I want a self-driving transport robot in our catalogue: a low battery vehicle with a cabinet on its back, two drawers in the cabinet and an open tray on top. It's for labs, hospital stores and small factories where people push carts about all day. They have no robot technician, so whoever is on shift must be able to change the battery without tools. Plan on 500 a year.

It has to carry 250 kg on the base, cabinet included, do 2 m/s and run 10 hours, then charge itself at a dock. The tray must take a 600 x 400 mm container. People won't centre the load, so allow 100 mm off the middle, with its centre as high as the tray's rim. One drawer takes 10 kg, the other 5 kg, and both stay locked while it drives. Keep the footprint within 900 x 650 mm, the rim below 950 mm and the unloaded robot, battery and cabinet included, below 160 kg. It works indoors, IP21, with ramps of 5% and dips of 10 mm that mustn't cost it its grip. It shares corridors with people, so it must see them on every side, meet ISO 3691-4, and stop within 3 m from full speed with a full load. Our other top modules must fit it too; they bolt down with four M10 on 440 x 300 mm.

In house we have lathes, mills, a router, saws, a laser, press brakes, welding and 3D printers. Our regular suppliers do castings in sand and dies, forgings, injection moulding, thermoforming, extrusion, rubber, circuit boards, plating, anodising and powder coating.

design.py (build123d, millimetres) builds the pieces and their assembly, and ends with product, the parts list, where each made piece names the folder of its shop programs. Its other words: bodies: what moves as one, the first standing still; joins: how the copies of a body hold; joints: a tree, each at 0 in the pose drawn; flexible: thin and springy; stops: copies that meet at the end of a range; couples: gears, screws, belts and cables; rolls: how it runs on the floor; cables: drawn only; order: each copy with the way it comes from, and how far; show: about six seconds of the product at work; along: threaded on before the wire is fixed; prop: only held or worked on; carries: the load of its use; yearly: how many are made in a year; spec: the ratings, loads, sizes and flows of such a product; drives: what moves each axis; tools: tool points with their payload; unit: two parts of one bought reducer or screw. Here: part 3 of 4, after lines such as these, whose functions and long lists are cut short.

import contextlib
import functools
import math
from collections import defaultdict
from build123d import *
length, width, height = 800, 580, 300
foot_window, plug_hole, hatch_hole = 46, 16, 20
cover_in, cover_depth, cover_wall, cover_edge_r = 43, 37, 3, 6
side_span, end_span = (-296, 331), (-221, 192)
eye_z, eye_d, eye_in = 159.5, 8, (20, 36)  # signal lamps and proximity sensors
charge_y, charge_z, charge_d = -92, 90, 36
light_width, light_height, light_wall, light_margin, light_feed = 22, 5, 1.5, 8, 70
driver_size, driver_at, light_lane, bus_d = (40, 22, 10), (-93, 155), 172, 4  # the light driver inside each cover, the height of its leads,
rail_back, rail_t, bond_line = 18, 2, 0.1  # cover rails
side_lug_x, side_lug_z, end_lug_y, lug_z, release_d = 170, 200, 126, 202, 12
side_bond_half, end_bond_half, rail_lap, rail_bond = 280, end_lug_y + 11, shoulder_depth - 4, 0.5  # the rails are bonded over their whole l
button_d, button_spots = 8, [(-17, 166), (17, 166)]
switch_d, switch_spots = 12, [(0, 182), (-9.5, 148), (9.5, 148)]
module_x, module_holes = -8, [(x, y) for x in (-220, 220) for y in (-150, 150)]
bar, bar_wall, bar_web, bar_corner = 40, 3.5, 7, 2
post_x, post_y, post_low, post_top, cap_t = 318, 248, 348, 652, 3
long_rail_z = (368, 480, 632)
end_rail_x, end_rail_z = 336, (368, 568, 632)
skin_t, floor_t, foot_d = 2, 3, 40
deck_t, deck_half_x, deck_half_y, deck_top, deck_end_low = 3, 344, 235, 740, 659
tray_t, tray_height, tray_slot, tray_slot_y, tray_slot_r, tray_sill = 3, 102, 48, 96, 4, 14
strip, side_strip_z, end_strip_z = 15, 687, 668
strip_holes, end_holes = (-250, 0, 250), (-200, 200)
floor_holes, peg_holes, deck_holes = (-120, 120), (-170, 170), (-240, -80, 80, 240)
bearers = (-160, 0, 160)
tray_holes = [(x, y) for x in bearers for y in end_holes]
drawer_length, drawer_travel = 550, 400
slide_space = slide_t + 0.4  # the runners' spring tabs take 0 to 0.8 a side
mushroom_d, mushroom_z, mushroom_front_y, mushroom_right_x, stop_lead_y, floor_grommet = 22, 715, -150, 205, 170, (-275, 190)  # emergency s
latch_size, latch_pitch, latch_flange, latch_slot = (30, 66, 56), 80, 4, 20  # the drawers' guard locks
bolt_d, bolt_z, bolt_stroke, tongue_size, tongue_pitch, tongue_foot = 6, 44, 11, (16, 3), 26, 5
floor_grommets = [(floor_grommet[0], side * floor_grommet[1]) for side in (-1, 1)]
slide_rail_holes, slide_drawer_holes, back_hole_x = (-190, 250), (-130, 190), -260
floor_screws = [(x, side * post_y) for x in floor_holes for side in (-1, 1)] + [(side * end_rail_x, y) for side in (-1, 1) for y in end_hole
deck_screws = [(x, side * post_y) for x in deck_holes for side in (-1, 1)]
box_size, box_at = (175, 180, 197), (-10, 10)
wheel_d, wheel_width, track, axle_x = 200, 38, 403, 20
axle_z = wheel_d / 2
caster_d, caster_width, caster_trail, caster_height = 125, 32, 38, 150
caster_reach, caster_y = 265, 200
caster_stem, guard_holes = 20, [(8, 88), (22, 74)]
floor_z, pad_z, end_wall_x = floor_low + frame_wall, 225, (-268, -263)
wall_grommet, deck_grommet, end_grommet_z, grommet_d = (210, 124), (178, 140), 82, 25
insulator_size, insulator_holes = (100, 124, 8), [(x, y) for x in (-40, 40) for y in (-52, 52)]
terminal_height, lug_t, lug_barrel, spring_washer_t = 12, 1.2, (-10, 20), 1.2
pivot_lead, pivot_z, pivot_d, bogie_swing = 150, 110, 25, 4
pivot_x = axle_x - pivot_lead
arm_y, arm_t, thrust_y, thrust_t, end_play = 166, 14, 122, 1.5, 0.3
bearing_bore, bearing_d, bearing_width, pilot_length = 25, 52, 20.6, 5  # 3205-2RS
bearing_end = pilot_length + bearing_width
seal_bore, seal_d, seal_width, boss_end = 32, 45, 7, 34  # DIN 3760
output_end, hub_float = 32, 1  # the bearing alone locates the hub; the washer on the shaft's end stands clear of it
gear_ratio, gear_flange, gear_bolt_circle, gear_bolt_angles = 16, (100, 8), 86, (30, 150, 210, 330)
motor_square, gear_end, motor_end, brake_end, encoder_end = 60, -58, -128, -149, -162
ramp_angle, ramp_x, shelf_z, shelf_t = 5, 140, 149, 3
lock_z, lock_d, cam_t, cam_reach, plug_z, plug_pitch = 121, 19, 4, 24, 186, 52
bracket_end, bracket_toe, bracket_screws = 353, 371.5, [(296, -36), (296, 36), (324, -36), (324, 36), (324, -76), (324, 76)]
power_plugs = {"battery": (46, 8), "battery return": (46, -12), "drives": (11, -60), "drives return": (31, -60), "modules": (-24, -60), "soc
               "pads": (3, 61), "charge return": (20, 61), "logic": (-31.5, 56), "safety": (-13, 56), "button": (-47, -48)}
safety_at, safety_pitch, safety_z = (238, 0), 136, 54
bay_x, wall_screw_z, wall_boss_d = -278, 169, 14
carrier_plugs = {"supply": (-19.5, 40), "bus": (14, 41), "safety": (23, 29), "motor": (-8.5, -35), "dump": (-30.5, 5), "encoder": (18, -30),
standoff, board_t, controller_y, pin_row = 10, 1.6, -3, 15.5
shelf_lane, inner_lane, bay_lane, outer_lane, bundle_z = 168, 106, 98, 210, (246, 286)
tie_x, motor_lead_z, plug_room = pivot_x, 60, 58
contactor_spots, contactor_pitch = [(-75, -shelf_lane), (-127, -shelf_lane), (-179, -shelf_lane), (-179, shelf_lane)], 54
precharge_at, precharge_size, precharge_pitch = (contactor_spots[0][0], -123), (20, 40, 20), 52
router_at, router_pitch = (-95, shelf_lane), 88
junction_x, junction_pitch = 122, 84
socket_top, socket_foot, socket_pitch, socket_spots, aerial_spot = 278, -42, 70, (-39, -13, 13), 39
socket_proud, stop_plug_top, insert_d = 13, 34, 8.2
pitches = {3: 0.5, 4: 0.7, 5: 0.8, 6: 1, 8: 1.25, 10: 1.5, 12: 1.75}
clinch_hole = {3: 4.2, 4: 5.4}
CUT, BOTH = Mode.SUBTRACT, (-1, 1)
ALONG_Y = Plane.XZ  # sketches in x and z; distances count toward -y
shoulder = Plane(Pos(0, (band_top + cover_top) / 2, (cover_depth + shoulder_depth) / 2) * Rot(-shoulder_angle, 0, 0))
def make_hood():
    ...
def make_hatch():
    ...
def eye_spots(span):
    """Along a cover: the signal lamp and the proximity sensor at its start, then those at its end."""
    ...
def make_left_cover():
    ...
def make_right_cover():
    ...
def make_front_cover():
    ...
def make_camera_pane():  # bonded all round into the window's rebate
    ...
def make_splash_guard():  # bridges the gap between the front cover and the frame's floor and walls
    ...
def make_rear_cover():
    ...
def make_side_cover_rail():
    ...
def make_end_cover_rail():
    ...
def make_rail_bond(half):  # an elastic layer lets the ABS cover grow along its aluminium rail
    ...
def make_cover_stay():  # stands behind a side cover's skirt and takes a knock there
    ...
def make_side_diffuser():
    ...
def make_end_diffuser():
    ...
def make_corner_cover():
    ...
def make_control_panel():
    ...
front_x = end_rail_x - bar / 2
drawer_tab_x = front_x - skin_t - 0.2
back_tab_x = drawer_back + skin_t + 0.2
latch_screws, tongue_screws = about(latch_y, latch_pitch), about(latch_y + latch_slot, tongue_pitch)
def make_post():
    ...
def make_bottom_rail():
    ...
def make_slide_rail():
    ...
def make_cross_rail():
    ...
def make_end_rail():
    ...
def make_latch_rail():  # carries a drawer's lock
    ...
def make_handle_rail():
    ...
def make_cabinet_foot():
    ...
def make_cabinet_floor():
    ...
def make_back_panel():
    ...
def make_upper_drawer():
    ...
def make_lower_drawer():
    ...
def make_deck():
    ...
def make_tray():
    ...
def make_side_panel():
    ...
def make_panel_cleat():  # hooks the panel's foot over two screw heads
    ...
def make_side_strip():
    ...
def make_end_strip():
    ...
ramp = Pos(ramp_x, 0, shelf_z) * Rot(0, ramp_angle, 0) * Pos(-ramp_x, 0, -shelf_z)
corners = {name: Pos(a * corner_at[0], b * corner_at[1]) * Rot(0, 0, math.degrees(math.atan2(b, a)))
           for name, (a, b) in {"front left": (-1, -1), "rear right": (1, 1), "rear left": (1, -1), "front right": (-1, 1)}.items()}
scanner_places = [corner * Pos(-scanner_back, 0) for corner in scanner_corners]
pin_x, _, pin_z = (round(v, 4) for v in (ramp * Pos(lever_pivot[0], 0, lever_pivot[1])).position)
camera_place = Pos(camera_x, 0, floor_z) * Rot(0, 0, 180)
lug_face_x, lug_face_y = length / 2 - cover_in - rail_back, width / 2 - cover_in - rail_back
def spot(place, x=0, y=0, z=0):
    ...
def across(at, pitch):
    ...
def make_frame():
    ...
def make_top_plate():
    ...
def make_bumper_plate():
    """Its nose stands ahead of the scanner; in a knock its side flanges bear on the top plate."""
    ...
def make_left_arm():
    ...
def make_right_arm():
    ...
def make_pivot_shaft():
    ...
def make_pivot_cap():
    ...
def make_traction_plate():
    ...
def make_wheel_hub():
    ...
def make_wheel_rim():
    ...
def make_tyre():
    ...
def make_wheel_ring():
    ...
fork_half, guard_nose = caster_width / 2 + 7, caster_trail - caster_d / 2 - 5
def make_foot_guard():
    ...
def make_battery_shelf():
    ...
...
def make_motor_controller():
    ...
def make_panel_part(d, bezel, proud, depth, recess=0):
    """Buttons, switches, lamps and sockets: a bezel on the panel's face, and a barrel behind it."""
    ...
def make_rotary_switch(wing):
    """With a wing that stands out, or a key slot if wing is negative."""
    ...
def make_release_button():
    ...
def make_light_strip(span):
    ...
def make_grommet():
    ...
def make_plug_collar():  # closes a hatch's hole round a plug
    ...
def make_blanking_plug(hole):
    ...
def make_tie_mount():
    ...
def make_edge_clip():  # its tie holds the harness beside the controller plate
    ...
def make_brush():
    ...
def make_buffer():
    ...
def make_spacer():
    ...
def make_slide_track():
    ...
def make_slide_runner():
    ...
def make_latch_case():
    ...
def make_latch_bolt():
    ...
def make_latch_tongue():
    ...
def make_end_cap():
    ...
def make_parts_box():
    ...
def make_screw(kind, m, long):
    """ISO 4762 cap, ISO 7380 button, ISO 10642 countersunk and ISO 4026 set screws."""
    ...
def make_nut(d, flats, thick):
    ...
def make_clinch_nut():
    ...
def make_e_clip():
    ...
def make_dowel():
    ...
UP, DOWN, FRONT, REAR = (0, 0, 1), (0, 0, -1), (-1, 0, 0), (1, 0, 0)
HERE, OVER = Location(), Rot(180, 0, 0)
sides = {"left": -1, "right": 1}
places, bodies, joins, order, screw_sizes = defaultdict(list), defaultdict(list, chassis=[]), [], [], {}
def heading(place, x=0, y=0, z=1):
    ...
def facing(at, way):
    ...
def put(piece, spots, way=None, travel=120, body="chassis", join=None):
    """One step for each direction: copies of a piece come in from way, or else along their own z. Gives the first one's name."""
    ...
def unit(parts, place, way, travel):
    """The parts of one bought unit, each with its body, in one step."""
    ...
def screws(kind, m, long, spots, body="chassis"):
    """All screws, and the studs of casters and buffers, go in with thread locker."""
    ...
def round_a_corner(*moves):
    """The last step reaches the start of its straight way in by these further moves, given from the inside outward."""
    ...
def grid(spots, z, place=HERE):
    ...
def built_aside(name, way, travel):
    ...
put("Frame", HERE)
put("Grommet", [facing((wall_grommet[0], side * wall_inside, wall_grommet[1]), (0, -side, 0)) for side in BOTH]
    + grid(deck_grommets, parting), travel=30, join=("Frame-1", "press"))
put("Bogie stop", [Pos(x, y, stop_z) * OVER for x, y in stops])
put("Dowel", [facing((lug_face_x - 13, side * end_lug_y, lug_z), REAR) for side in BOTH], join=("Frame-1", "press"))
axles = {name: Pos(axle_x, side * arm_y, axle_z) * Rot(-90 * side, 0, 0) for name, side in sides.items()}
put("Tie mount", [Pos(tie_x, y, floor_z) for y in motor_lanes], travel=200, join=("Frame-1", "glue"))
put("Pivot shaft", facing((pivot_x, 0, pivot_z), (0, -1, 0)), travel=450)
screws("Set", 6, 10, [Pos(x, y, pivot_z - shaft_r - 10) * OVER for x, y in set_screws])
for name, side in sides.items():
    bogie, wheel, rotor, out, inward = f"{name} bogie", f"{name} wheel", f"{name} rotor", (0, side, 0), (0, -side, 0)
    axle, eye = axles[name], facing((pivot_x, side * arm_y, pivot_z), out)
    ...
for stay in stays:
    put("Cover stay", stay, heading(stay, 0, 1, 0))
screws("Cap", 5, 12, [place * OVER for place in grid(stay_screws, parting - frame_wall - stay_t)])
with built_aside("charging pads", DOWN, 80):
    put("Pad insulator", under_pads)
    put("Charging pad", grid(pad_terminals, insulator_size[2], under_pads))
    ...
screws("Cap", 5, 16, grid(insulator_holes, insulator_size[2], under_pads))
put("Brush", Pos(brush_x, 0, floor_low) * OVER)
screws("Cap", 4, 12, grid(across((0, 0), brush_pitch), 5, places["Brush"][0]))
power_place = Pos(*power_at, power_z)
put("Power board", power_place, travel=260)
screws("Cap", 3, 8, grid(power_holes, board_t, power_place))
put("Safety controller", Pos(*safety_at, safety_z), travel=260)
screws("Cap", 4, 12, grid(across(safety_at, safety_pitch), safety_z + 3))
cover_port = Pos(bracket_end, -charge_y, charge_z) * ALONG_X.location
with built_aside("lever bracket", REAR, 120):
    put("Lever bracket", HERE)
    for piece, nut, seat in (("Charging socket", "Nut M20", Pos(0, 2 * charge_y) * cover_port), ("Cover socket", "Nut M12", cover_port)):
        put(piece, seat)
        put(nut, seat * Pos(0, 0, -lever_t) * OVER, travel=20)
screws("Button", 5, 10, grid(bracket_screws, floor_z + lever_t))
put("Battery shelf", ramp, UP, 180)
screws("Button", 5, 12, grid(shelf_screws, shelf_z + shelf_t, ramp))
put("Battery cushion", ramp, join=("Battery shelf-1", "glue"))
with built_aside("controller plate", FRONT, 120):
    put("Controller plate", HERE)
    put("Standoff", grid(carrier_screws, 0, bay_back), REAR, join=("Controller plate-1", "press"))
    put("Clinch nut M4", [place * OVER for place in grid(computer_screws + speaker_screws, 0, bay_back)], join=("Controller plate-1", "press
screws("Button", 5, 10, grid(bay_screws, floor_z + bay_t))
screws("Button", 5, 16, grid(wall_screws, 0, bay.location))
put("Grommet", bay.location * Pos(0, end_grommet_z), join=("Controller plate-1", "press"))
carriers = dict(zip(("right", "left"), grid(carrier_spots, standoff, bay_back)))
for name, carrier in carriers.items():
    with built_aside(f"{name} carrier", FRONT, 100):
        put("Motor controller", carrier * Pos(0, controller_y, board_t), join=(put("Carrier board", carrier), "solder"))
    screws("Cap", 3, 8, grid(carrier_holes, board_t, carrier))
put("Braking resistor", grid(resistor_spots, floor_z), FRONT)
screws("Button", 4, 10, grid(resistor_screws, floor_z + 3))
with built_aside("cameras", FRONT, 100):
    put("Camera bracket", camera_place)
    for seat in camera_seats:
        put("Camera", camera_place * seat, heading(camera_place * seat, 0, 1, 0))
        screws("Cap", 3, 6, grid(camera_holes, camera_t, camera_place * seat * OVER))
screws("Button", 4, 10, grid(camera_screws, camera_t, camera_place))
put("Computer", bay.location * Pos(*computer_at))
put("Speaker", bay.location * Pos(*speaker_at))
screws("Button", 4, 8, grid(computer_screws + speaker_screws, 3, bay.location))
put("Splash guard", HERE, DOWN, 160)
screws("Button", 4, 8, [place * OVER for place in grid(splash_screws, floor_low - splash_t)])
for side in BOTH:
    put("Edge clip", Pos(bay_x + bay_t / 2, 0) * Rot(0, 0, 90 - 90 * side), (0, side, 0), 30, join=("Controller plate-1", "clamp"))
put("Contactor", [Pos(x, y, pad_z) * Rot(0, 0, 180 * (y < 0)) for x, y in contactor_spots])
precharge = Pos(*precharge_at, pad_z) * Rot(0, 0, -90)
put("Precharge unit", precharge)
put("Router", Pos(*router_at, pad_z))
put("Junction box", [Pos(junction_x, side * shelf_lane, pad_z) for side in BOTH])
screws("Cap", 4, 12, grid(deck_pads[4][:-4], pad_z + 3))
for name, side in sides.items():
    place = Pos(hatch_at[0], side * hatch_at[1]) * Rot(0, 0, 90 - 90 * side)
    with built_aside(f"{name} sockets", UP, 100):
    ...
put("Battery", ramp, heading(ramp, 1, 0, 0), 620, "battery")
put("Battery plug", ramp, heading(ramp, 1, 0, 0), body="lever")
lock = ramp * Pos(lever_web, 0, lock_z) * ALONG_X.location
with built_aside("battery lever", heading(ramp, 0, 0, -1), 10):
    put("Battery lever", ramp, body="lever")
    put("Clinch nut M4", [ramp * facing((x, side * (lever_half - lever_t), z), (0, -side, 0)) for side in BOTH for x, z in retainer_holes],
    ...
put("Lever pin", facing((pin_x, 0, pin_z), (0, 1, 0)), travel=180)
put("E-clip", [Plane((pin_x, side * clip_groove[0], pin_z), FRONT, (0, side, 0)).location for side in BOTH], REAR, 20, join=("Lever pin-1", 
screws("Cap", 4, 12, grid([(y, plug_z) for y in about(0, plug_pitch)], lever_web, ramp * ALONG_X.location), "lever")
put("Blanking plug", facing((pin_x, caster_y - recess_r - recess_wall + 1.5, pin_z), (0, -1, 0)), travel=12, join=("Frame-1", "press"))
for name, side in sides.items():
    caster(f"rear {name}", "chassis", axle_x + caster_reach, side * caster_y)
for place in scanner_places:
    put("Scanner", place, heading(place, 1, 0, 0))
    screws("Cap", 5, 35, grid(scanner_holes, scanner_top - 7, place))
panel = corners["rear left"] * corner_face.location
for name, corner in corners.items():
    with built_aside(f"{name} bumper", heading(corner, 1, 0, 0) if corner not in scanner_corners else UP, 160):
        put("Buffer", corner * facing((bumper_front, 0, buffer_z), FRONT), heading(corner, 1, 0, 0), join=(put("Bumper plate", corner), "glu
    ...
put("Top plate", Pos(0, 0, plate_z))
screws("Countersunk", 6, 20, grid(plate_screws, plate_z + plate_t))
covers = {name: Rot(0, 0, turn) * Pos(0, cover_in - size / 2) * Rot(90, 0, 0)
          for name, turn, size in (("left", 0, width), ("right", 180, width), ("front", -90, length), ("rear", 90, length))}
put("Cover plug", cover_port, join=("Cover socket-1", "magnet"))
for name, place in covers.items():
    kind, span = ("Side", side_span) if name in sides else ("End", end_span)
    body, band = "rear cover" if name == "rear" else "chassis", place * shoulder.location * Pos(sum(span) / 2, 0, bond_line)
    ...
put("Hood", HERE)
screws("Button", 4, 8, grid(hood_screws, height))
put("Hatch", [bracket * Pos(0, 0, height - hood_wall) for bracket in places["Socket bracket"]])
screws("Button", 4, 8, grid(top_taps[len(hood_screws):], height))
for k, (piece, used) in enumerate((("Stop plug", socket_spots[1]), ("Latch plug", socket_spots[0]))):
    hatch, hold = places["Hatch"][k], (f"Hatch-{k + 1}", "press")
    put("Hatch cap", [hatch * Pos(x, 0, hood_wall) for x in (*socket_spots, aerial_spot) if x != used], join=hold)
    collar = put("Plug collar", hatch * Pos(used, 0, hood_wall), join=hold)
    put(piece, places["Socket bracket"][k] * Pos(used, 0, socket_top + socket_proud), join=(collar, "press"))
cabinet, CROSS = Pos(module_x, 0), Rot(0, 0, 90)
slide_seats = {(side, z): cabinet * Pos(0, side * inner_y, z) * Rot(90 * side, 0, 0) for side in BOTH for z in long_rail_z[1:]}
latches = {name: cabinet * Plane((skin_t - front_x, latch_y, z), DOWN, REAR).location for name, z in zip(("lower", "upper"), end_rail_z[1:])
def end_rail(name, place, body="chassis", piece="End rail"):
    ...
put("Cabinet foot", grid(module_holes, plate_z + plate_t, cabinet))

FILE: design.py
with built_aside("cabinet frame", UP, 100):
    put("Cabinet floor", cabinet * Pos(0, 0, post_low - floor_t))
    put("Grommet", grid(floor_grommets, post_low, cabinet), join=("Cabinet floor-1", "press"))
    for side, end in zip(BOTH, ("front", "rear")):
        end_rail(f"{end} sill", cabinet * Pos(side * end_rail_x, 0, end_rail_z[0]) * CROSS)
    put("Bottom rail", [cabinet * Pos(0, side * post_y, long_rail_z[0]) for side in BOTH])
    screws("Button", 5, 12, [place * OVER for place in grid(floor_screws, post_low - floor_t, cabinet)])
    put("Cross rail", [cabinet * Pos(x, 0, long_rail_z[0]) * CROSS for x, y in module_holes if y > 0])
    screws("Button", 8, 60, [cabinet * facing((x, math.copysign(post_y + bar / 2, y), long_rail_z[0]), (0, y, 0)) for x, y in module_holes])
    for a in BOTH:
        for b in BOTH:
            put("End cap", cabinet * Pos(a * post_x, b * post_y, post_top - cap_t), join=(put("Post", cabinet * Pos(a * post_x, b * post_y)), "press"))
    for z in long_rail_z:
        if z != long_rail_z[0]:
            for side in BOTH:
                put("Slide rail", cabinet * Pos(0, side * post_y, z) * Rot(90 - 90 * side, 0, 0), (0, side, 0))
        screws("Button", 8, 60, [cabinet * facing((a * (post_x + bar / 2), b * post_y, z), (a, 0, 0)) for a in BOTH for b in BOTH])
screws("Cap", 10, 100, grid(module_holes, long_rail_z[0] + bar_web / 2, cabinet))
screws("Cap", 5, 10, grid([(x, side * post_y) for x in peg_holes for side in BOTH], post_low + bar, cabinet))
with built_aside("back panel", FRONT, 120):
    put("Back panel", cabinet)
    for (name, latch), z in zip(latches.items(), end_rail_z[1:]):
        end_rail(f"{name} back rail", cabinet * Plane((-end_rail_x, 0, z), (0, 1, 0), FRONT).location, piece="Latch rail")
        screws("Button", 5, 12, [cabinet * facing((skin_t - front_x, end_holes[0], z), REAR)])
        unit({"Latch case": "chassis", "Latch bolt": f"{name} bolt"}, latch, REAR, 40)
        screws("Button", 5, 16, grid(across((0, 0), latch_pitch), latch_flange, latch))
screws("Button", 5, 12, [seat * Pos(back_hole_x, 0, skin_t) for seat in slide_seats.values()])
for name, slide_z, handle_z in zip(("lower", "upper"), long_rail_z[1:], end_rail_z[1:]):
    body, seats = f"{name} drawer", [slide_seats[side, slide_z] for side in BOTH]
    for seat in seats:
        unit({"Slide track": "chassis", "Slide runner": body}, seat, heading(seat), 60)
        screws("Button", 5, 12, [seat * Pos(x, 0, 1.5) for x in slide_rail_holes])
        round_a_corner(heading(seat, 0, 0, 20), (0, 0, 250))
    with built_aside(body, REAR, 620):
        put(body.capitalize(), cabinet, body=body)
        end_rail(f"{name} handle", cabinet * Plane((end_rail_x, 0, handle_z), (0, 1, 0), REAR).location, body, "Handle rail")
        screws("Button", 5, 12, [cabinet * facing((drawer_tab_x - skin_t, y, handle_z), FRONT) for y in end_holes], body)
        put("Latch tongue", latches[name], FRONT, 40, body)
        screws("Button", 4, 10, [cabinet * facing((back_tab_x + skin_t, y, handle_z), REAR) for y in tongue_screws], body)
    order[-1]["aside"] = {bodies[f"{name} bolt"][0]: heading(latches[name], 0, -bolt_stroke, 0)}  # the lock holds its bolt back until the tongue is in
    screws("Button", 4, 8, [seat * Pos(x, 0, slide_space + skin_t) for seat in seats for x in slide_drawer_holes], body)
strip_seats = [cabinet * Pos(0, side * deck_half_y, side_strip_z) * Rot(-90 * side, 0, 0) for side in BOTH]
with built_aside("deck", UP, 100):
    put("Deck", cabinet)
    put("Clinch nut M4", [seat * Pos(x, 0, -deck_t) * OVER for seat in strip_seats for x in strip_holes], join=("Deck-1", "press"))
    for side in BOTH:
        seat = cabinet * Plane((side * deck_half_x, 0, end_strip_z), (0, 1, 0), (side, 0, 0)).location
        put("End strip", seat * Pos(0, 0, strip / 2))
        screws("Button", 4, 10, [seat * Pos(x, 0, -deck_t) * OVER for x in end_holes])
    mushrooms = [cabinet * facing((-deck_half_x, mushroom_front_y, mushroom_z), FRONT), cabinet * facing((mushroom_right_x, deck_half_y, mushroom_z), (0, 1, 0))]
    put("Emergency stop", mushrooms)
    put("Nut M22", [seat * Pos(0, 0, -deck_t) * OVER for seat in mushrooms], travel=40)
    put("End rail", [cabinet * Pos(x, 0, deck_top - deck_t - bar / 2) * CROSS * OVER for x in bearers])  # they lead the tray's load to the deck's walls
    for n, x in enumerate(bearers, len(places["End rail"]) - len(bearers) + 1):
        put("Tie mount", cabinet * Pos(x, stop_lead_y, deck_top - deck_t - bar) * OVER, join=(f"End rail-{n}", "glue"))
    put("Tray", cabinet * Pos(0, 0, deck_top))
    screws("Button", 5, 12, grid(tray_holes, deck_top + tray_t, cabinet))
screws("Button", 5, 12, grid(deck_screws, post_top + deck_t, cabinet))
for (name, side), seat in zip(sides.items(), strip_seats):
    place = cabinet * Rot(0, 0, 90 - 90 * side)
    with built_aside(f"{name} side panel", UP, 4.5):
        put("Panel cleat", place, (0, -side, 0), join=(put("Side panel", place), "glue"))
    round_a_corner((0, side * 80, 0))  # hooked down over the screw heads
    put("Side strip", seat * Pos(0, 0, skin_t + strip / 2))
    screws("Countersunk", 4, 25, [seat * Pos(x, 0, skin_t + strip) for x in strip_holes])
put("Parts box", cabinet * Pos(*box_at, deck_top + tray_t), join=("Tray-1", "rests"))


# ---------------------------------------------------------------- harness

RED, BLACK, GREEN, SIGNAL, MOTOR, DATA = "red rubber", "black rubber", "green rubber", "grey rubber", "orange rubber", "blue rubber"
cables = []

def lead(d, finish, points, start="chassis", end="chassis"):
    """A cable along straight runs, bent at each corner to three and a half diameters where the runs allow."""
    points = [Vector(*p) for p in points]
    runs = [b - a for a, b in zip(points, points[1:])]
    room = [run.length * (0.95 if k in (0, len(runs) - 1) else 0.49) for k, run in enumerate(runs)]
    way = [(points[0], runs[0])]
    for k, (corner, before, after) in enumerate(zip(points[1:], runs, runs[1:])):
        reach = min(max(3.5 * d * math.tan(math.radians(before.get_angle(after)) / 2), d), *room[k:k + 2])
        way += [(corner - before.normalized() * reach, before), (corner + after.normalized() * reach, after)]
    way.append((points[-1], runs[-1]))
    on = [start] + [start if start == end else "chassis"] * (len(way) - 2) + [end]
    cables.append({"d": d, "finish": finish, "through": [[body, [round(v, 1) for v in at], [round(v, 3) for v in run.normalized()]] for body, (at, run) in zip(on, way)]})


def twin_lead(points, body="chassis"):
    for side, colour in zip(BOTH, (RED, BLACK)):
        lead(1.2, colour, [(x, y, z + side * 0.6) for x, y, z in points], body, body)


def from_power(plug, z, dy=0):
    x, y, top = spot(power_place, *power_plugs[plug], board_t)
    return [(x, y + dy, top), (x, y + dy, z)]


def from_safety(dx, y, z):
    return [(safety_at[0] + dx, y, safety_z + 40), (safety_at[0] + dx, y, z)]


def from_junction(side, face, y, z, reach=14):
    return [(junction_x + face * 23, side * y, z), (junction_x + face * (23 + reach), side * y, z)]


def to_carrier(name, plug, x, dy=0):
    face, y, z = spot(carriers[name], *carrier_plugs[plug], board_t)
    return [(x, y + dy, z), (face, y + dy, z)]


def to_computer(port):
    """Straight along the room for a moulded plug."""
    face, y, z = spot(places["Computer"][0], computer_ports[port], port_y, 33)
    return [(face - plug_room, y, z), (face, y, z)]


def up_to_computer(port, low):
    """From a height in the front bay, up behind the cover's rail."""
    (x, y, z), behind, over = to_computer(port)[0], 10 - lug_face_x, lug_z + 22
    return [(behind, y, low), (behind, y, over), (x, y, over), *to_computer(port)]


def ethernet(port, way):
    """On from the end of a way, at its height, to the room for a plug at the router's outer side."""
    (x, y, low), (from_x, from_y, z) = spot(places["Router"][0], router_ports[port], 39, 17), way[-1]
    corner = (x, from_y, z) if from_x < x else (from_x, y + plug_room, z)
    lead(4, DATA, [*way, corner, (x, y + plug_room, z), (x, y + plug_room, low), (x, y, low)])


def down_the_bay(side, z, end):
    """Past the controller plate's edge, and down in front of it to the height of a plug."""
    x, _, low = end[0]
    return [(x, side * inner_lane, z), (x, side * bay_lane, low), *end]


def up_the_side(side, start, dx, dz, z):
    """From the rear bay through the wall and the deck."""
    (x, level), (up, y) = wall_grommet, deck_grommet
    return [*start, (x + dx, side * (y + dz), level + dz), (up + dx, side * (y + dz), 190), (up + dx, side * (y + dz), z)]


def trunk(side, start, dx, dz, z):
    """From the rear bay to a junction box."""
    return [*up_the_side(side, start, dx, dz, z), (junction_x + 23, side * (deck_grommet[1] + 3 + dz), z)]


def power_trunk(d, finish, plug, side, y, dx, dz, z):
    x, level = wall_grommet
    lead(d, finish, trunk(side, [*from_power(plug, level + dz), (x + dx, y, level + dz)], dx, dz, z))


def into_cabinet(plug, grommet, z):
    """From a plug in a hatch, along the hood and up through the cabinet's floor."""
    (x, y, top), riser = spot(places[plug][0], 0, 0, stop_plug_top), spot(cabinet, *grommet)[:2]
    return [(x, y, top), (x, y, top + 15), (x - 60, riser[1], top + 15), (*riser, height + 17), (*riser, z)]


def to_driver(cover, dx, dz, depth):
    """From a depth in a cover into one of its light driver's sockets."""
    return [spot(cover, driver_at[0] + dx, driver_at[1] + dz, z) for z in (depth, cover_depth - cover_wall - bond_line - driver_size[2])]


def from_eye(cover, x, dx, depth):
    """From a lamp's or sensor's tail along the cover to the light driver."""
    slant = math.copysign(14, dx)
    way = [(x, eye_z, cover_depth - 12), (x, eye_z, depth), (x - slant, light_lane, depth), (driver_at[0] + dx + slant, light_lane, depth)]
    return [*(spot(cover, *at) for at in way), *to_driver(cover, dx, 4, depth)]


terminal_z = pad_z + 45
# Battery and charging
for side, colour, stud, inlet, lug in zip(BOTH, (RED, BLACK), ("battery", "battery return"), ("socket", "charge return"), places["Ring lug"]):
    y, z = -side * 30, 104.5 - 3.5 * side  # service loops, one over the other, pay out as the lever swings down
    loop = [(309, y, z), (268, y, z), (268, side * 56, z), (226, side * 56, z), (226, power_plugs[stud][1] - 4 + 4 * side, z)]
    lead(6, colour, [spot(ramp, 312, y, plug_z - 13), *loop, *from_power(stud, z)[::-1]], start="lever")
    (x, y, z), lane, low = spot(lug, lug_barrel[0], 0, lug_barrel[1]), 84 + 3 * side, 125 - 4 * side
    lead(5, colour, [(x, y, z), (x, y, low), (-255, lane, low), (-255, lane, 270), (50, lane, 270), *from_junction(1, -1, 143 + 3 * side, 258, 16)[::-1]])
    z = charge_z + 3 * side
    lead(5, colour, [(bracket_end - 14, charge_y, z), (324, charge_y, z), (298, -78, z), (199, -78, z), (199, power_plugs[inlet][1], z), *from_power(inlet, z)[::-1]])
loop = [(299, 21, 117), (299, 44, 117), (276, 44, 117), (276, 70, 122), (236, 70, 122), (236, 38, 122)]  # the pack's CAN lead has one too
lead(3, SIGNAL, [spot(ramp, 301, 21, plug_z - 13), *loop, *from_safety(22, 38, 122)[::-1]], start="lever")
pilot = [spot(places["Charging socket"][0], *pilot_terminal, z) for z in (-16, -28)]
lead(2.5, SIGNAL, [*pilot, (300, -71, 96), (280, -71, 117), *from_safety(22, -38, 117)[::-1]])
# Trunks to the junction boxes
power_trunk(5, RED, "drives", -1, -68, -6.5, 2.5, 248)
power_trunk(5, BLACK, "drives return", -1, -56, -1.5, 4.5, 253.5)
power_trunk(6, BLACK, "modules", -1, -68, 1, -5, 244)
power_trunk(5, BLACK, "logic", -1, 20, -5.5, -4.5, 238)
power_trunk(2.5, SIGNAL, "button", -1, -46, -9, -1, 234)
power_trunk(5, RED, "pads", 1, 68, -6.5, 2.5, 248)
power_trunk(5, BLACK, "charge return", 1, 58, -1.5, 4.5, 253.5)
power_trunk(6, BLACK, "logic", 1, 50, 1, -5, 244)
for side in BOTH:
    lead(5, SIGNAL, trunk(side, from_safety(-23, side * 42, wall_grommet[1] + 4), 5, 4, 259))
lead(4, BLACK, [*from_power("safety", 113), *from_safety(-22, 8, 113)[::-1]])
# Drive supply through the torque-off contactors
first, second = (x for x, y in contactor_spots[:2])
lead(5, RED, [*from_junction(-1, -1, 196, 258), (first + 10, -196, terminal_z), (first + 10, -shelf_lane - 4.5, terminal_z)])
lead(5, RED, [(first - 14.5, -shelf_lane, terminal_z), (second + 14.5, -shelf_lane, terminal_z)])
for along in (-10, 10):  # the precharge unit lies across contactor 1
    x, y, z = spot(precharge, 0, along, precharge_size[2] + 4)
    lead(2.5, RED, [(x, y, z), (x, y, terminal_z), (x, 4.5 - shelf_lane, terminal_z)])
x, y, z = spot(precharge, 0, precharge_size[1] / 2, 11)
lead(2.5, SIGNAL, [*from_junction(-1, -1, 140, z), (68, y, z), (x, y, z)])
for k, (name, side) in enumerate(sides.items()):
    z = terminal_z - 2 + 4.5 * k
    lead(4, RED, [(second - 10, 4.5 - shelf_lane, z), (second - 10, -inner_lane, z), *down_the_bay(-1, z, to_carrier(name, "supply", -319 - 4.5 * k, -3.6))])
    z = 254 + 4.5 * k
    lead(4, BLACK, [*from_junction(-1, -1, 140, z), (60, -inner_lane, z), *down_the_bay(-1, z, to_carrier(name, "supply", -310 - 4.5 * k, 3.6))])
    # Motor, brake and encoder leads are tied to the floor, and lie slack behind the pivot shaft
    for d, colour, plug, outlet, reach, dy, dz in ((6, MOTOR, "motor", power_outlet, 34, 3.2, -4), (3, BLACK, "brake", brake_outlet, 33, 2, 7), (4, SIGNAL, "encoder", encoder_outlet, 33, 4, 2.5)):
        x, y, z = spot(axles[name], -reach, 0, outlet)
        bend, gate = bay_x - 11 - 3.5 * d, (side * dy, end_grommet_z + dz)
        lead(d, colour, [*to_carrier(name, plug, bend)[::-1], (bend, *gate), (-190, *gate), (tie_x - 16, y, motor_lead_z), (tie_x + 60, y, motor_lead_z), (x - 24, y, z), (x, y, z)], end=f"{name} bogie")
    # The braking resistor, and the contactor that puts it across the drive's DC link
    for n, dx in enumerate((10, -10)):
        x, z = contactor_spots[2][0] + dx, 279 + 4 * n
        lead(3, MOTOR, [(x, side * (shelf_lane - 4.5), terminal_z), (x, side * inner_lane, z), *down_the_bay(side, z, to_carrier(name, "dump", -328 - 4 * n, dx / 5))])
        x, y, z = spot(places["Braking resistor"][k], 0, 1.6 * dx, 14)
        lead(3, MOTOR, [*to_carrier(name, "dump", x, dx / 5)[::-1], (x, y, z + 24), (x, y, z)])
    (x, y, z), end = to_carrier(name, "bus", 10 - lug_face_x)
    lead(3, SIGNAL, [end, (x, y, z), *up_to_computer(6 - 5 * k, 196)])
    lead(3, SIGNAL, [*from_junction(side, -1, 153, 259), (60, side * inner_lane, 263.3), *down_the_bay(side, 263.3, to_carrier(name, "safety", -305))])
    # The encoder's second channel goes to the safety controller
    start = from_safety(-21, side * 52, wall_grommet[1] - 2)
    lead(3, SIGNAL, [*up_the_side(side, start, 7, -2, 276), (140, side * inner_lane, 276), *down_the_bay(side, 276, to_carrier(name, "speed", -301))])
    # Module sockets and aerials
    bracket = places["Socket bracket"][k]
    for n, along in enumerate(socket_spots):
        x, y, z = spot(bracket, along, 0, socket_top - 14)
        lead(4, SIGNAL, [from_junction(side, -1, 160 + 8 * n, 234)[0], (x, y, 234), (x, y, z)])
    x, y, z = spot(bracket, aerial_spot, 0, socket_top - 10)
    port = (router_at[0] + 48, shelf_lane + 14 * side, 242)
    over_the_pack = [(-39, port[1], 242), (-39, port[1], 281), (-39, y, 281), (-39, y, 242)]
    lead(2, BLACK, [port, *(over_the_pack if side < 0 else []), (x, y, 242), (x, y, z)])
for n, (x, y) in enumerate(contactor_spots):  # coils and mirror contacts
    side = math.copysign(1, y)
    z = 247 + 3.5 * n
    lead(3, SIGNAL, [*from_junction(side, -1, 190, z), (70, side * outer_lane, z), (x + side * 13, side * outer_lane, z), (x + side * 13, y + side * 21, pad_z + 21)])
# Scanners and control panel
front_scanner, rear_scanner = ([spot(place, u, 38, pad_z + 16) for u in (-85, -102)] for place in scanner_places)
lead(5, SIGNAL, [*front_scanner, (-215, -204, 239), *from_junction(-1, -1, 196, 239, 30)[::-1]])
lead(5, SIGNAL, [*rear_scanner, from_junction(1, 1, 194, 241)[0]])
for n, (at, depth) in enumerate([(at, 16) for at in button_spots] + [(at, 20) for at in switch_spots]):
    corner, u, low, z = corners["rear left"], -26 - 2.2 * n, min(at[1], 178), 236 + 3 * n
    lead(2, SIGNAL, [spot(panel, *at, -depth), spot(panel, *at, -26), spot(panel, at[0] / 3, low, -48), spot(corner, u, -23, low), spot(corner, u, -23, z), *from_junction(-1, 1, 194, z, 90)[::-1]])
# The emergency stops lie in series, in two channels
(front_stop, right_stop), ties = mushrooms, places["Tie mount"][-len(bearers):]
lead(4, SIGNAL, [*into_cabinet("Stop plug", floor_grommets[0], mushroom_z), spot(front_stop, 0, 0, -deck_half_x - floor_grommet[0]), spot(front_stop, 0, 0, -32)])
tied = [spot(tie, reach, 0, motor_lead_z - floor_z) for tie, reach in ((ties[0], -60), (ties[-1], mushroom_right_x - bearers[-1]))]
lead(4, SIGNAL, [spot(front_stop, 0, 5, -32), spot(front_stop, 0, 5, -55), *tied, spot(right_stop, 0, 0, stop_lead_y - deck_half_y), spot(right_stop, 0, 0, -32)])
# The drawers' locks, looped from the lower to the upper
(lower_in, lower_out), (upper_in, _) = ([spot(latch, way * latch_size[0] / 2, -10, 39) for way in (1, -1)] for latch in latches.values())
lead(4, SIGNAL, [*into_cabinet("Latch plug", floor_grommets[1], 400), (*lower_in[:2], 500), lower_in])
lead(4, SIGNAL, [lower_out, upper_in])
# Ethernet from the computer, both scanners and the safety controller to the router
front_data, rear_data = ([spot(place, u, -38, z) for u, z in ((-85, pad_z + 16), (-119, pad_z + 16), (-119, top))] for place, top in zip(scanner_places, (288, 276)))
ahead, (x, z) = to_computer(0)[0][0], wall_grommet
ethernet(0, [*to_computer(0)[::-1], (ahead, inner_lane, 269)])
ethernet(1, [*front_data, (-256, front_data[-1][1], 288), (-256, 0, 288)])
ethernet(2, up_the_side(1, [*from_safety(-22, 31, z - 4), (x - 5.5, 70, z - 4)], -5.5, -4, 282))
ethernet(3, [*rear_data, (240, rear_data[-1][1], 276)])
# Supplies of computer and router; cameras and speaker
lead(3.5, BLACK, [*from_junction(-1, -1, 140, 249), (60, -inner_lane, 249), (ahead, -inner_lane, 249), *to_computer(7)])
lead(4, SIGNAL, [from_junction(1, -1, 192, 238)[0], (router_at[0] + 48, 192, 238)])
for port, seat in zip((2, 4), camera_seats):
    lead(3, BLACK, [spot(camera_place * seat, 0, 45, 12), spot(camera_place * seat, 0, 72, 12), *up_to_computer(port, 174)])
x, y, z = spot(places["Speaker"][0], 14, 17, 22)
twin_lead([(x, y, z), (ahead, y, z), *to_computer(3)])
# Each cover's light driver works its strip and lamps and reads its sensors; one bus with 24 V and CAN joins the four
lead(bus_d, SIGNAL, [*from_junction(-1, -1, 146, 243), *from_junction(1, -1, 146, 243)[::-1]])
for name, place in covers.items():
    span, body = side_span if name in sides else end_span, "rear cover" if name == "rear" else "chassis"
    eyes = [x for x, z in eye_spots(span)]
    for side, lamp, sensor in zip(BOTH, eyes[::2], eyes[1::2]):
        twin_lead(from_eye(place, lamp, side * 3, 5), body)
        lead(2, SIGNAL, from_eye(place, sensor, side * 9, 10), body, body)
    feed = place * shoulder.location * Pos(span[0] + light_feed, 0)
    for n, colour in enumerate((BLACK, RED, GREEN, DATA)):  # the strip's common and its three channels
        step = 0.9 * (n - 1.5)
        lead(0.9, colour, [spot(feed, 0, step, 0.5), spot(feed, 0, step, -15), spot(place, driver_at[0] - 26, 169 + step, 16), *to_driver(place, -15, 5 + step, 16)], body, body)
    if name in sides:
        side, (x, y), port = sides[name], deck_grommet, to_driver(place, 15, -5, 0)
        way = [*from_junction(side, 1, y + 9, 235, x - junction_x - 23), (x, side * (y + 9), 184), (x + 10, side * 242, light_lane), (port[0][0] + 14, side * 246, light_lane), *port]
    elif name == "front":  # the computer joins the bus here
        riser, port = up_to_computer(5, 160)[::-1], to_driver(place, 15, -5, -10)
        lead(2.5, SIGNAL, [*riser, (port[0][0], *riser[-1][1:]), *port])
        port = to_driver(place, 0, -5, -35)
        way = [*from_junction(1, -1, 153, 250), (60, inner_lane, 250), (bay_x - 6, inner_lane, 250), (*port[0][:2], 250), *port]
    else:  # a slack loop lets the cover come away far enough to pull its plug
        (x, y, z), (gate, level), port = spot(cover_port, 0, 8.5, 12), wall_grommet, to_driver(place, 15, -5, 8)
        start = [spot(cover_port, 0, 0, -14), spot(cover_port, 0, 0, -28), (295, 78, 104), (gate + 5.5, 62, level - 7)]
        lead(bus_d, SIGNAL, [*up_the_side(1, start, 5.5, -7, 250), (158, 131, 250), from_junction(1, 1, 137, 250)[0]])
        way = [(x, y, z), (x, y, 112), (x, -60, 112), (x, -60, 137), (x, 60, 137), (x, 60, 165), *port]
    lead(bus_d, SIGNAL, way, end=body)


def copies(piece, shape):
    return [place * shape for place in places[piece]]


if __name__ == "__main__":
    assembly = Compound(children=[
        *copies("Frame", make_frame()),  # Frame
        *copies("Left arm", make_left_arm()),  # Left arm
        *copies("Right arm", make_right_arm()),  # Right arm
        *copies("Pivot shaft", make_pivot_shaft()),  # Pivot shaft
        *copies("Pivot cap", make_pivot_cap()),  # Pivot cap
        *copies("Traction plate", make_traction_plate()),  # Traction plate
        *copies("Wheel hub", make_wheel_hub()),  # Wheel hub
        *copies("Wheel rim", make_wheel_rim()),  # Wheel rim
        *copies("Tyre", make_tyre()),  # Tyre
        *copies("Wheel ring", make_wheel_ring()),  # Wheel ring
        *copies("Foot guard", make_foot_guard()),  # Foot guard
        *copies("Pad insulator", make_pad_insulator()),  # Pad insulator
        *copies("Charging pad", make_charging_pad()),  # Charging pad
        *copies("Battery shelf", make_battery_shelf()),  # Battery shelf
        *copies("Lever bracket", make_lever_bracket()),  # Lever bracket
        *copies("Battery lever", make_battery_lever()),  # Battery lever
        *copies("Retaining lever", make_retaining_lever()),  # Retaining lever
        *copies("Lever pin", make_lever_pin()),  # Lever pin
        *copies("Power board", make_power_board()),  # Power board
        *copies("Carrier board", make_carrier_board()),  # Carrier board
        *copies("Controller plate", make_controller_plate()),  # Controller plate
        *copies("Camera bracket", make_camera_bracket()),  # Camera bracket
        *copies("Socket bracket", make_socket_bracket()),  # Socket bracket
        *copies("Bumper plate", make_bumper_plate()),  # Bumper plate
        *copies("Cover stay", make_cover_stay()),  # Cover stay
        *copies("Corner cover", make_corner_cover()),  # Corner cover
        *copies("Control panel", make_control_panel()),  # Control panel
        *copies("Top plate", make_top_plate()),  # Top plate
        *copies("Left cover", make_left_cover()),  # Left cover
        *copies("Right cover", make_right_cover()),  # Right cover
        *copies("Front cover", make_front_cover()),  # Front cover
        *copies("Camera pane", make_camera_pane()),  # Camera pane
        *copies("Splash guard", make_splash_guard()),  # Splash guard
        *copies("Rear cover", make_rear_cover()),  # Rear cover
        *copies("Side cover rail", make_side_cover_rail()),  # Side cover rail
        *copies("End cover rail", make_end_cover_rail()),  # End cover rail
        *copies("Side rail bond", make_rail_bond(side_bond_half)),  # Side rail bond
        *copies("End rail bond", make_rail_bond(end_bond_half)),  # End rail bond
        *copies("Side diffuser", make_side_diffuser()),  # Side diffuser
        *copies("End diffuser", make_end_diffuser()),  # End diffuser
        *copies("Hood", make_hood()),  # Hood
        *copies("Hatch", make_hatch()),  # Hatch
        *copies("Cabinet foot", make_cabinet_foot()),  # Cabinet foot
        *copies("Cabinet floor", make_cabinet_floor()),  # Cabinet floor
        *copies("Post", make_post()),  # Post
        *copies("Bottom rail", make_bottom_rail()),  # Bottom rail
        *copies("Slide rail", make_slide_rail()),  # Slide rail
        *copies("Cross rail", make_cross_rail()),  # Cross rail
        *copies("End rail", make_end_rail()),  # End rail
        *copies("Latch rail", make_latch_rail()),  # Latch rail
        *copies("Handle rail", make_handle_rail()),  # Handle rail
        *copies("Back panel", make_back_panel()),  # Back panel
        *copies("Lower drawer", make_lower_drawer()),  # Lower drawer
        *copies("Upper drawer", make_upper_drawer()),  # Upper drawer
        *copies("Deck", make_deck()),  # Deck
        *copies("End strip", make_end_strip()),  # End strip
        *copies("Side strip", make_side_strip()),  # Side strip
        *copies("Side panel", make_side_panel()),  # Side panel
        *copies("Panel cleat", make_panel_cleat()),  # Panel cleat
        *copies("Tray", make_tray()),  # Tray
        *copies("Gearbox case", make_gearbox_case()),  # Gearbox case
        *copies("Gearbox output", make_gearbox_output()),  # Gearbox output
        *copies("Gearbox sun", make_gearbox_sun()),  # Gearbox sun
        *copies("Motor stator", make_motor_stator()),  # Motor stator
        *copies("Motor rotor", make_motor_rotor()),  # Motor rotor
        *copies("Brake", make_brake()),  # Brake
        *copies("Brake disc", make_ring(10, 44, motor_end - 4.8, motor_end - 0.2)),  # Brake disc
        *copies("Encoder", make_encoder()),  # Encoder
        *copies("Encoder disc", make_ring(10, 30, encoder_end + 5, encoder_end + 7)),  # Encoder disc
        *copies("Bearing outer ring", make_ring(34.1, bearing_d, pilot_length, bearing_end)),  # Bearing outer ring
        *copies("Bearing inner ring", make_ring(bearing_bore, 34, pilot_length, bearing_end)),  # Bearing inner ring
        *copies("Shaft seal", make_ring(seal_bore, seal_d + 0.2, boss_end - 0.5 - seal_width, boss_end - 0.5)),  # Shaft seal
        *copies("Hub washer", make_ring(5.5, 18, 0, 2)),  # Hub washer
        *copies("Circlip", make_circlip()),  # Circlip
        *copies("Pivot bush", make_pivot_bush()),  # Pivot bush
        *copies("Thrust washer", make_ring(26, 44, 0, thrust_t)),  # Thrust washer
        *copies("Bogie stop", make_bogie_stop()),  # Bogie stop
        *copies("Caster head", make_caster_head()),  # Caster head
        *copies("Caster fork", make_caster_fork()),  # Caster fork
        *copies("Caster wheel", make_caster_wheel()),  # Caster wheel
        *copies("Grommet", make_grommet()),  # Grommet
        *copies("Dowel", make_dowel()),  # Dowel
        *copies("E-clip", make_e_clip()),  # E-clip
        *copies("Tie mount", make_tie_mount()),  # Tie mount
        *copies("Edge clip", make_edge_clip()),  # Edge clip
        *copies("Blanking plug", make_blanking_plug(plug_hole)),  # Blanking plug
        *copies("Hatch cap", make_blanking_plug(hatch_hole)),  # Hatch cap
        *copies("Plug collar", make_plug_collar()),  # Plug collar
        *copies("Battery cushion", make_battery_cushion()),  # Battery cushion
        *copies("Pad sleeve", make_ring(5.3, 10, 0, insulator_size[2])),  # Pad sleeve
        *copies("Contact sleeve", make_ring(5.3, 10, 0, terminal_height)),  # Contact sleeve
        *copies("Ring lug", make_ring_lug()),  # Ring lug
        *copies("Spring washer", make_ring(5.3, 11, 0, spring_washer_t)),  # Spring washer
        *copies("Pad washer", make_ring(5.3, 15, 0, 2)),  # Pad washer
        *copies("Cam washer", make_ring(4.3, 12, 0, 1.6)),  # Cam washer
        *copies("Brush", make_brush()),  # Brush
        *copies("Battery", make_battery()),  # Battery
        *copies("Battery plug", make_battery_plug()),  # Battery plug
        *copies("Lock barrel", make_lock_barrel()),  # Lock barrel
        *copies("Lock knob", make_lock_knob()),  # Lock knob
        *copies("Lock cam", make_lock_cam()),  # Lock cam
        *copies("Nut M19", make_nut(lock_d, 22, 4)),  # Nut M19
        *copies("Nut M20", make_nut(20, 24, 4)),  # Nut M20
        *copies("Nut M12", make_nut(12, 15, 3)),  # Nut M12
        *copies("Nut M8", make_nut(8, 10, 2.5)),  # Nut M8
        *copies("Aerial nut", make_nut(6.35, 8, 2)),  # Aerial nut
        *copies("Charging socket", make_charging_socket()),  # Charging socket
        *copies("Nut M22", make_nut(mushroom_d, 27, 5)),  # Nut M22
        *copies("Cover socket", make_cover_socket()),  # Cover socket
        *copies("Cover plug", make_cover_plug()),  # Cover plug
        *copies("Module socket", make_coded_socket("L")),  # Module socket
        *copies("Stop socket", make_coded_socket("B")),  # Stop socket
        *copies("Signal socket", make_coded_socket("A")),  # Signal socket
        *copies("Stop plug", make_coded_plug("B")),  # Stop plug
        *copies("Latch plug", make_coded_plug("A")),  # Latch plug
        *copies("Emergency stop", make_emergency_stop()),  # Emergency stop
        *copies("Aerial socket", make_panel_part(6.35, 9, 9, 10, 4)),  # Aerial socket
        *copies("Stop button", make_panel_part(switch_d, 17, 6, 20)),  # Stop button
        *copies("Resume button", make_panel_part(button_d, 11, 1.5, 16, 0.4)),  # Resume button
        *copies("Power button", make_panel_part(button_d, 11, 1.5, 16, 0.4)),  # Power button
        *copies("Mode key", make_rotary_switch(-1.5)),  # Mode key
        *copies("Brake release", make_rotary_switch(3)),  # Brake release
        *copies("Signal lamp", make_panel_part(eye_d, 9.5, 0.8, 12)),  # Signal lamp
        *copies("Proximity sensor", make_proximity_sensor()),  # Proximity sensor
        *copies("Side light strip", make_light_strip(side_span)),  # Side light strip
        *copies("End light strip", make_light_strip(end_span)),  # End light strip
        *copies("Light driver", make_light_driver()),  # Light driver
        *copies("Release button", make_release_button()),  # Release button
        *copies("Scanner", make_scanner()),  # Scanner
        *copies("Camera", make_camera()),  # Camera
        *copies("Computer", make_computer()),  # Computer
        *copies("Speaker", make_speaker()),  # Speaker
        *copies("Safety controller", make_safety_controller()),  # Safety controller
        *copies("Router", make_router()),  # Router
        *copies("Junction box", make_junction_box()),  # Junction box
        *copies("Contactor", make_contactor()),  # Contactor
        *copies("Precharge unit", make_precharge_unit()),  # Precharge unit
        *copies("Braking resistor", make_braking_resistor()),  # Braking resistor
        *copies("Motor controller", make_motor_controller()),  # Motor controller
        *copies("Standoff", make_ring(3, clinch_hole[3], 0, standoff)),  # Standoff
        *copies("Clinch nut M4", make_clinch_nut()),  # Clinch nut M4
        *copies("Buffer", make_buffer()),  # Buffer
        *copies("Spacer", make_spacer()),  # Spacer
        *copies("Slide track", make_slide_track()),  # Slide track
        *copies("Slide runner", make_slide_runner()),  # Slide runner
        *copies("Latch case", make_latch_case()),  # Latch case
        *copies("Latch bolt", make_latch_bolt()),  # Latch bolt
        *copies("Latch tongue", make_latch_tongue()),  # Latch tongue
        *copies("End cap", make_end_cap()),  # End cap
        *copies("Parts box", make_parts_box()),  # Parts box
        *copies("Button screw M4x6", make_screw("Button", 4, 6)),  # Button screw M4x6
        *copies("Button screw M4x8", make_screw("Button", 4, 8)),  # Button screw M4x8
        *copies("Button screw M4x10", make_screw("Button", 4, 10)),  # Button screw M4x10
        *copies("Button screw M5x10", make_screw("Button", 5, 10)),  # Button screw M5x10
        *copies("Button screw M5x12", make_screw("Button", 5, 12)),  # Button screw M5x12
        *copies("Button screw M5x16", make_screw("Button", 5, 16)),  # Button screw M5x16
        *copies("Button screw M6x12", make_screw("Button", 6, 12)),  # Button screw M6x12
        *copies("Button screw M8x60", make_screw("Button", 8, 60)),  # Button screw M8x60
        *copies("Cap screw M3x6", make_screw("Cap", 3, 6)),  # Cap screw M3x6
        *copies("Cap screw M3x8", make_screw("Cap", 3, 8)),  # Cap screw M3x8
        *copies("Cap screw M4x12", make_screw("Cap", 4, 12)),  # Cap screw M4x12
        *copies("Cap screw M5x10", make_screw("Cap", 5, 10)),  # Cap screw M5x10

        *copies("Cap screw M5x12", make_screw("Cap", 5, 12)),  # Cap screw M5x12
        *copies("Cap screw M5x16", make_screw("Cap", 5, 16)),  # Cap screw M5x16
        *copies("Cap screw M5x20", make_screw("Cap", 5, 20)),  # Cap screw M5x20
        *copies("Cap screw M5x35", make_screw("Cap", 5, 35)),  # Cap screw M5x35
        *copies("Cap screw M6x20", make_screw("Cap", 6, 20)),  # Cap screw M6x20
        *copies("Cap screw M8x20", make_screw("Cap", 8, 20)),  # Cap screw M8x20
        *copies("Cap screw M8x50", make_screw("Cap", 8, 50)),  # Cap screw M8x50
        *copies("Cap screw M10x100", make_screw("Cap", 10, 100)),  # Cap screw M10x100
        *copies("Countersunk screw M4x25", make_screw("Countersunk", 4, 25)),  # Countersunk screw M4x25
        *copies("Countersunk screw M6x20", make_screw("Countersunk", 6, 20)),  # Countersunk screw M6x20
        *copies("Set screw M6x10", make_screw("Set", 6, 10)),  # Set screw M6x10
    ])


def thread(d, at, start, end, on=Plane.XY, male=False, pitch=None):
    return {"male": male, "d": d, "pitch": pitch or pitches[d], "from": spot(on.location, *at, start), "to": spot(on.location, *at, end)}


def hinge(name, on, at, axis, moves=None, **more):
    return {"name": name, "type": "hinge", "on": on, "moves": moves or name, "at": at, "axis": axis, **more}


def slide(name, at, axis, travel, **more):
    return {"name": name, "type": "slide", "on": "chassis", "moves": name, "at": at, "axis": axis, "range": [0, travel], **more}


STEEL, STRONG_STEEL = "mild steel S235", "structural steel S355"
SHEET, BAR, PROFILE = "aluminium 5052-H32", "aluminium 6061-T6", "aluminium 6063-T6"
GREY, DARK, CYAN, BRIGHT, ZINC, BLACK_COAT = "#62686d plastic", "#22262e plastic", "#3cc8e6 plastic", "aluminium", "zinc steel", "black paint"
GEARMOTOR = "brushless servo motor 48 V 400 W 3000 rpm, 4000 at most, with planetary gearbox 16:1, spring-applied working brake 24 V 0.75 Nm, 500 J a stop, and two-channel safety encoder"
BEARING, LOCK = "double-row ball bearing 3205-2RS 25x52x20.6", "quarter-turn lock with wing knob and detent"
CASTER, SLIDE = "swivel castor 125x32, 200 kg, ball bearings, M12 stem with hexagon socket", "ball-bearing drawer slide 550, 400 travel, with 45 N hold-in detent and disconnect"
LATCH = "solenoid guard lock 24 V 3 W, spring to lock, power to open, bolt held back until the tongue is in, 500 N, two contacts that close when shut and locked"
ELASTIC_GLUE = f"elastic polyurethane adhesive with {rail_bond} mm spacing beads"
button_thread, switch_thread = thread(button_d, (0, 0), 0, -16, male=True, pitch=0.75), thread(switch_d, (0, 0), 0, -20, male=True, pitch=1)
eye_thread, socket_thread = thread(eye_d, (0, 0), 0, -12, male=True, pitch=0.75), thread(12, (0, 0), 0, -14, male=True, pitch=1)
socket_threads, plug_thread = [socket_thread, thread(12, (0, 0), socket_proud, 4, pitch=1)], thread(12, (0, 0), 0, -8, male=True, pitch=1)
ACROSS, lever_swing = (0, 1, 0), 90 - ramp_angle
motor_torque, gear_efficiency, overload, top_speed = 1.27, 0.94, 2, 2000
wheel_torque = motor_torque * gear_ratio * gear_efficiency
base_grams, cabinet_grams = 94000, 48000
payload_kg = 250 - cabinet_grams / 1000  # the cabinet counts toward the base's 250 kg

joints, stop_pairs = [], []
for k, (name, side) in enumerate(sides.items()):
    # A bogie rocks only as the floor rises and falls under its two wheels
    bogie, axle = f"{name} bogie", (axle_x, side * track / 2, axle_z)
    joints += [hinge(bogie, "chassis", (pivot_x, side * arm_y, pivot_z), ACROSS, range=[-bogie_swing, bogie_swing], holds_by="load"),
               hinge(f"{name} wheel", bogie, axle, ACROSS), hinge(f"{name} rotor", bogie, spot(axles[name], 0, 0, gear_end), ACROSS)]
    for n, (end, way, carrier) in enumerate((("front", -1, bogie), ("rear", 1, "chassis"))):
        x, y, corner = axle_x + way * caster_reach, side * caster_y, f"{end} {name}"
        joints += [hinge(f"{corner} swivel", carrier, (x, y, caster_height - 14), UP, f"{corner} fork"),
                   hinge(f"{corner} caster wheel", f"{corner} fork", (x + caster_trail, y, caster_d / 2), ACROSS)]
        stop_pairs.append({"joint": bogie, "at": -way * bogie_swing, "between": [f"{name.title()} arm-1", f"Bogie stop-{2 * k + n + 1}"]})
for k, (name, latch) in enumerate(latches.items()):
    box, runs = f"{name} drawer", [f"Slide runner-{2 * k + 1}", f"Slide track-{2 * k + 1}"]
    bolt, locks = f"{name} bolt", [f"Latch bolt-{k + 1}", f"Latch case-{k + 1}"]
    joints += [slide(bolt, spot(latch, 0, latch_slot, bolt_z), heading(latch, 0, -1, 0), bolt_stroke, holds_by=locks),
               slide(box, (module_x, 0, long_rail_z[k + 1]), REAR, drawer_travel, after={bolt: bolt_stroke}, holds_by=runs)]
    stop_pairs += [{"joint": joint, "at": at, "between": pair} for joint, end, pair in ((bolt, bolt_stroke, locks), (box, drawer_travel, runs)) for at in (0, end)]
# Two ball-lock pins latch the rear cover, and it is loose only while they are pressed
joints += [slide("rear cover", (lug_face_x, 0, lug_z), REAR, 700, loose=True),
           hinge("lever", "chassis", (pin_x, 0, pin_z), ACROSS, range=[0, lever_swing], after={"lock": 90}, holds_by=["Lock cam-1", "Battery shelf-1"]),
           hinge("lock", "lever", spot(lock), heading(lock), range=[0, 90], holds_by=["Lock knob-1", "Lock barrel-1"]),
           slide("battery", spot(ramp, 0, 0, shelf_z + shelf_t), heading(ramp, 1, 0, 0), 680, after={"lock": 90, "lever": lever_swing}, comes_out=True)]
stop_pairs += [{"joint": "lever", "at": 0, "between": ["Retaining lever-1", "Battery-1"]},
               {"joint": "lever", "at": lever_swing, "between": ["Battery lever-1", "Lever bracket-1"]},
               {"joint": "battery", "at": 0, "between": ["Battery-1", "Battery cushion-1"]}]

product = {
    "name": "Autonomous transport robot with cabinet module",
    "yearly": 500,
    "pieces": {
        "Frame": {"folder": "frame", "material": "aluminium A356", "finish": BLACK_COAT},
        "Left arm": {"folder": "left_arm", "material": "ductile iron", "finish": BLACK_COAT},
        "Right arm": {"folder": "right_arm", "material": "ductile iron", "finish": BLACK_COAT},
        "Pivot shaft": {"folder": "pivot_shaft", "material": "steel C45", "finish": "blackened steel"},
        "Pivot cap": {"folder": "pivot_cap", "material": STEEL, "finish": ZINC},
        "Traction plate": {"folder": "traction_plate", "material": STEEL, "finish": "blackened steel"},
        "Wheel hub": {"folder": "wheel_hub", "material": "steel C45", "finish": "blackened steel"},
        "Wheel rim": {"folder": "wheel_rim", "material": BAR, "finish": "aluminium"},
        "Tyre": {"folder": "tyre", "material": "TPU", "finish": "#3a4660 rubber"},
        "Wheel ring": {"folder": "wheel_ring", "material": STEEL, "finish": ZINC},
        "Foot guard": {"folder": "foot_guard", "material": STEEL, "finish": "#55595d paint"},
        "Pad insulator": {"folder": "pad_insulator", "material": "acetal (POM)", "finish": "black plastic"},
        "Charging pad": {"folder": "charging_pad", "material": "copper", "finish": "nickel"},
        "Battery shelf": {"folder": "battery_shelf", "material": STEEL, "finish": ZINC},
        "Lever bracket": {"folder": "lever_bracket", "material": STEEL, "finish": ZINC},
        "Battery lever": {"folder": "battery_lever", "material": STEEL, "finish": ZINC},
        "Retaining lever": {"folder": "retaining_lever", "material": STEEL, "finish": ZINC},
        "Lever pin": {"folder": "lever_pin", "material": "stainless steel 303", "finish": "stainless steel"},
        "Power board": {"folder": "power_board", "material": "FR4", "finish": "green plastic"},
        "Carrier board": {"folder": "carrier_board", "material": "FR4", "finish": "green plastic"},
        "Controller plate": {"folder": "controller_plate", "material": SHEET, "finish": "aluminium"},
        "Camera bracket": {"folder": "camera_bracket", "material": STEEL, "finish": BLACK_COAT},
        "Socket bracket": {"folder": "socket_bracket", "material": SHEET, "finish": "aluminium"},
        "Bumper plate": {"folder": "bumper_plate", "material": STRONG_STEEL, "finish": BLACK_COAT},
        "Cover stay": {"folder": "cover_stay", "material": STRONG_STEEL, "finish": BLACK_COAT},
        "Corner cover": {"folder": "corner_cover", "material": "PC-ABS", "finish": DARK},
        "Control panel": {"folder": "control_panel", "material": "PC-ABS", "finish": DARK},
        "Top plate": {"folder": "top_plate", "material": STEEL, "finish": BLACK_COAT},
        "Left cover": {"folder": "left_cover", "material": "ABS", "finish": GREY},
        "Right cover": {"folder": "right_cover", "material": "ABS", "finish": GREY},
        "Front cover": {"folder": "front_cover", "material": "ABS", "finish": GREY},
        "Camera pane": {"folder": "camera_pane", "material": "PC", "finish": "clear"},
        "Splash guard": {"folder": "splash_guard", "material": SHEET, "finish": BLACK_COAT},
        "Rear cover": {"folder": "rear_cover", "material": "ABS", "finish": GREY},
        "Side cover rail": {"folder": "side_cover_rail", "material": SHEET, "finish": BLACK_COAT},
        "End cover rail": {"folder": "end_cover_rail", "material": SHEET, "finish": BLACK_COAT},
        "Side diffuser": {"folder": "side_diffuser", "material": "PC", "finish": CYAN},
        "End diffuser": {"folder": "end_diffuser", "material": "PC", "finish": CYAN},
        "Hood": {"folder": "hood", "material": "ABS", "finish": GREY},
        "Hatch": {"folder": "hatch", "material": "ABS", "finish": GREY},
        "Cabinet foot": {"folder": "cabinet_foot", "material": BAR, "finish": "black anodised aluminium"},
        "Cabinet floor": {"folder": "cabinet_floor", "material": SHEET, "finish": BRIGHT},
        "Post": {"folder": "post", "material": PROFILE, "finish": BRIGHT},
        "Bottom rail": {"folder": "bottom_rail", "material": PROFILE, "finish": BRIGHT},
        "Slide rail": {"folder": "slide_rail", "material": PROFILE, "finish": BRIGHT},
        "Cross rail": {"folder": "cross_rail", "material": PROFILE, "finish": BRIGHT},
        "End rail": {"folder": "end_rail", "material": PROFILE, "finish": BRIGHT},
        "Latch rail": {"folder": "latch_rail", "material": PROFILE, "finish": BRIGHT},
        "Handle rail": {"folder": "handle_rail", "material": PROFILE, "finish": BRIGHT},
        "Back panel": {"folder": "back_panel", "material": SHEET, "finish": BRIGHT},
        "Lower drawer": {"folder": "lower_drawer", "material": SHEET, "finish": BRIGHT},
        "Upper drawer": {"folder": "upper_drawer", "material": SHEET, "finish": BRIGHT},
        "Deck": {"folder": "deck", "material": SHEET, "finish": BRIGHT},
        "End strip": {"folder": "end_strip", "material": PROFILE, "finish": BRIGHT},
        "Side strip": {"folder": "side_strip", "material": PROFILE, "finish": BRIGHT},
        "Side panel": {"folder": "side_panel", "material": SHEET, "finish": BRIGHT},
        "Panel cleat": {"folder": "panel_cleat", "material": SHEET, "finish": BRIGHT},
        "Tray": {"folder": "tray", "material": SHEET, "finish": BRIGHT},
        "Gearbox case": {"bought": GEARMOTOR, "finish": "blackened steel", "grams": 850},
        "Gearbox output": {"bought": GEARMOTOR, "finish": "steel", "grams": 360, "threads": [thread(5, (0, 0), output_end, output_end - 12.5)]},
        "Gearbox sun": {"bought": GEARMOTOR, "finish": "steel", "grams": 70},
        "Motor stator": {"bought": GEARMOTOR, "finish": "black paint", "grams": 950},
        "Motor rotor": {"bought": GEARMOTOR, "finish": "steel", "grams": 380},
        "Brake": {"bought": GEARMOTOR, "finish": "zinc steel", "grams": 320},
        "Brake disc": {"bought": GEARMOTOR, "finish": "steel", "grams": 40},
        "Encoder": {"bought": GEARMOTOR, "finish": "black plastic", "grams": 45},
        "Encoder disc": {"bought": GEARMOTOR, "finish": "steel", "grams": 5},
        "Bearing outer ring": {"bought": BEARING, "finish": "steel", "grams": 115},
        "Bearing inner ring": {"bought": BEARING, "finish": "steel", "grams": 65},
        "Shaft seal": {"bought": "shaft seal DIN 3760 32x45x7", "finish": "black rubber", "material": "rubber NBR", "grams": 12},
        "Hub washer": {"bought": "washer DIN 440 M5", "finish": "zinc steel", "grams": 3.6},
        "Circlip": {"bought": "circlip DIN 471 25x1.2", "finish": "blackened steel", "material": "spring steel", "grams": 2, "flexible": True},
        "Pivot bush": {"bought": "flanged plain bush 25x28x21.5, PTFE-lined bronze", "finish": "bronze", "material": "phosphor bronze", "grams": 24},
        "Thrust washer": {"bought": "thrust washer 26x44x1.5, PTFE-lined bronze", "finish": "bronze", "material": "phosphor bronze", "grams": 11},
        "Bogie stop": {"bought": "rubber buffer 25x20, 70 Shore A, with M6 stud", "finish": "black rubber", "material": "rubber NR", "grams": 20, "threads": [thread(6, (0, 0), 0, -10, male=True)]},
        "Caster head": {"bought": CASTER, "finish": "blackened steel", "grams": 320, "threads": [thread(12, (0, 0), caster_height, caster_height + caster_stem, male=True)]},
        "Caster fork": {"bought": CASTER, "finish": "blackened steel", "grams": 520, "threads": [thread(4, at, side * fork_half, side * (fork_half - 4), ALONG_Y) for at in guard_holes for side in BOTH]},
        "Caster wheel": {"bought": CASTER, "finish": "#2c2c30 rubber", "grams": 620},
        "Grommet": {"bought": "push-in cable grommet 25", "finish": "black rubber", "material": "rubber EPDM", "grams": 3},
        "Dowel": {"bought": "ISO2338 6x20"},
        "E-clip": {"bought": "DIN6799 7"},
        "Tie mount": {"bought": "self-adhesive cable tie mount 13x13 with its tie", "finish": "black plastic", "material": "PA6", "grams": 1},
        "Edge clip": {"bought": "edge clip for 3 mm sheet, with cable tie", "finish": "black plastic", "material": "PA6", "grams": 2},
        "Blanking plug": {"bought": "push-in blanking cap 16", "finish": "black rubber", "material": "rubber EPDM", "grams": 2},
        "Hatch cap": {"bought": "push-in blanking cap 20", "finish": "black rubber", "material": "rubber EPDM", "grams": 2},
        "Plug collar": {"bought": "push-in grommet 20, bore 14", "finish": "black rubber", "material": "rubber EPDM", "grams": 1},
        "Battery cushion": {"bought": "self-adhesive foam pad 100x15x4", "finish": "black rubber", "material": "foam", "grams": 1},
        "Pad sleeve": {"bought": "brass spacer sleeve 5.3x10x8", "finish": "nickel", "material": "brass C360", "grams": 4},
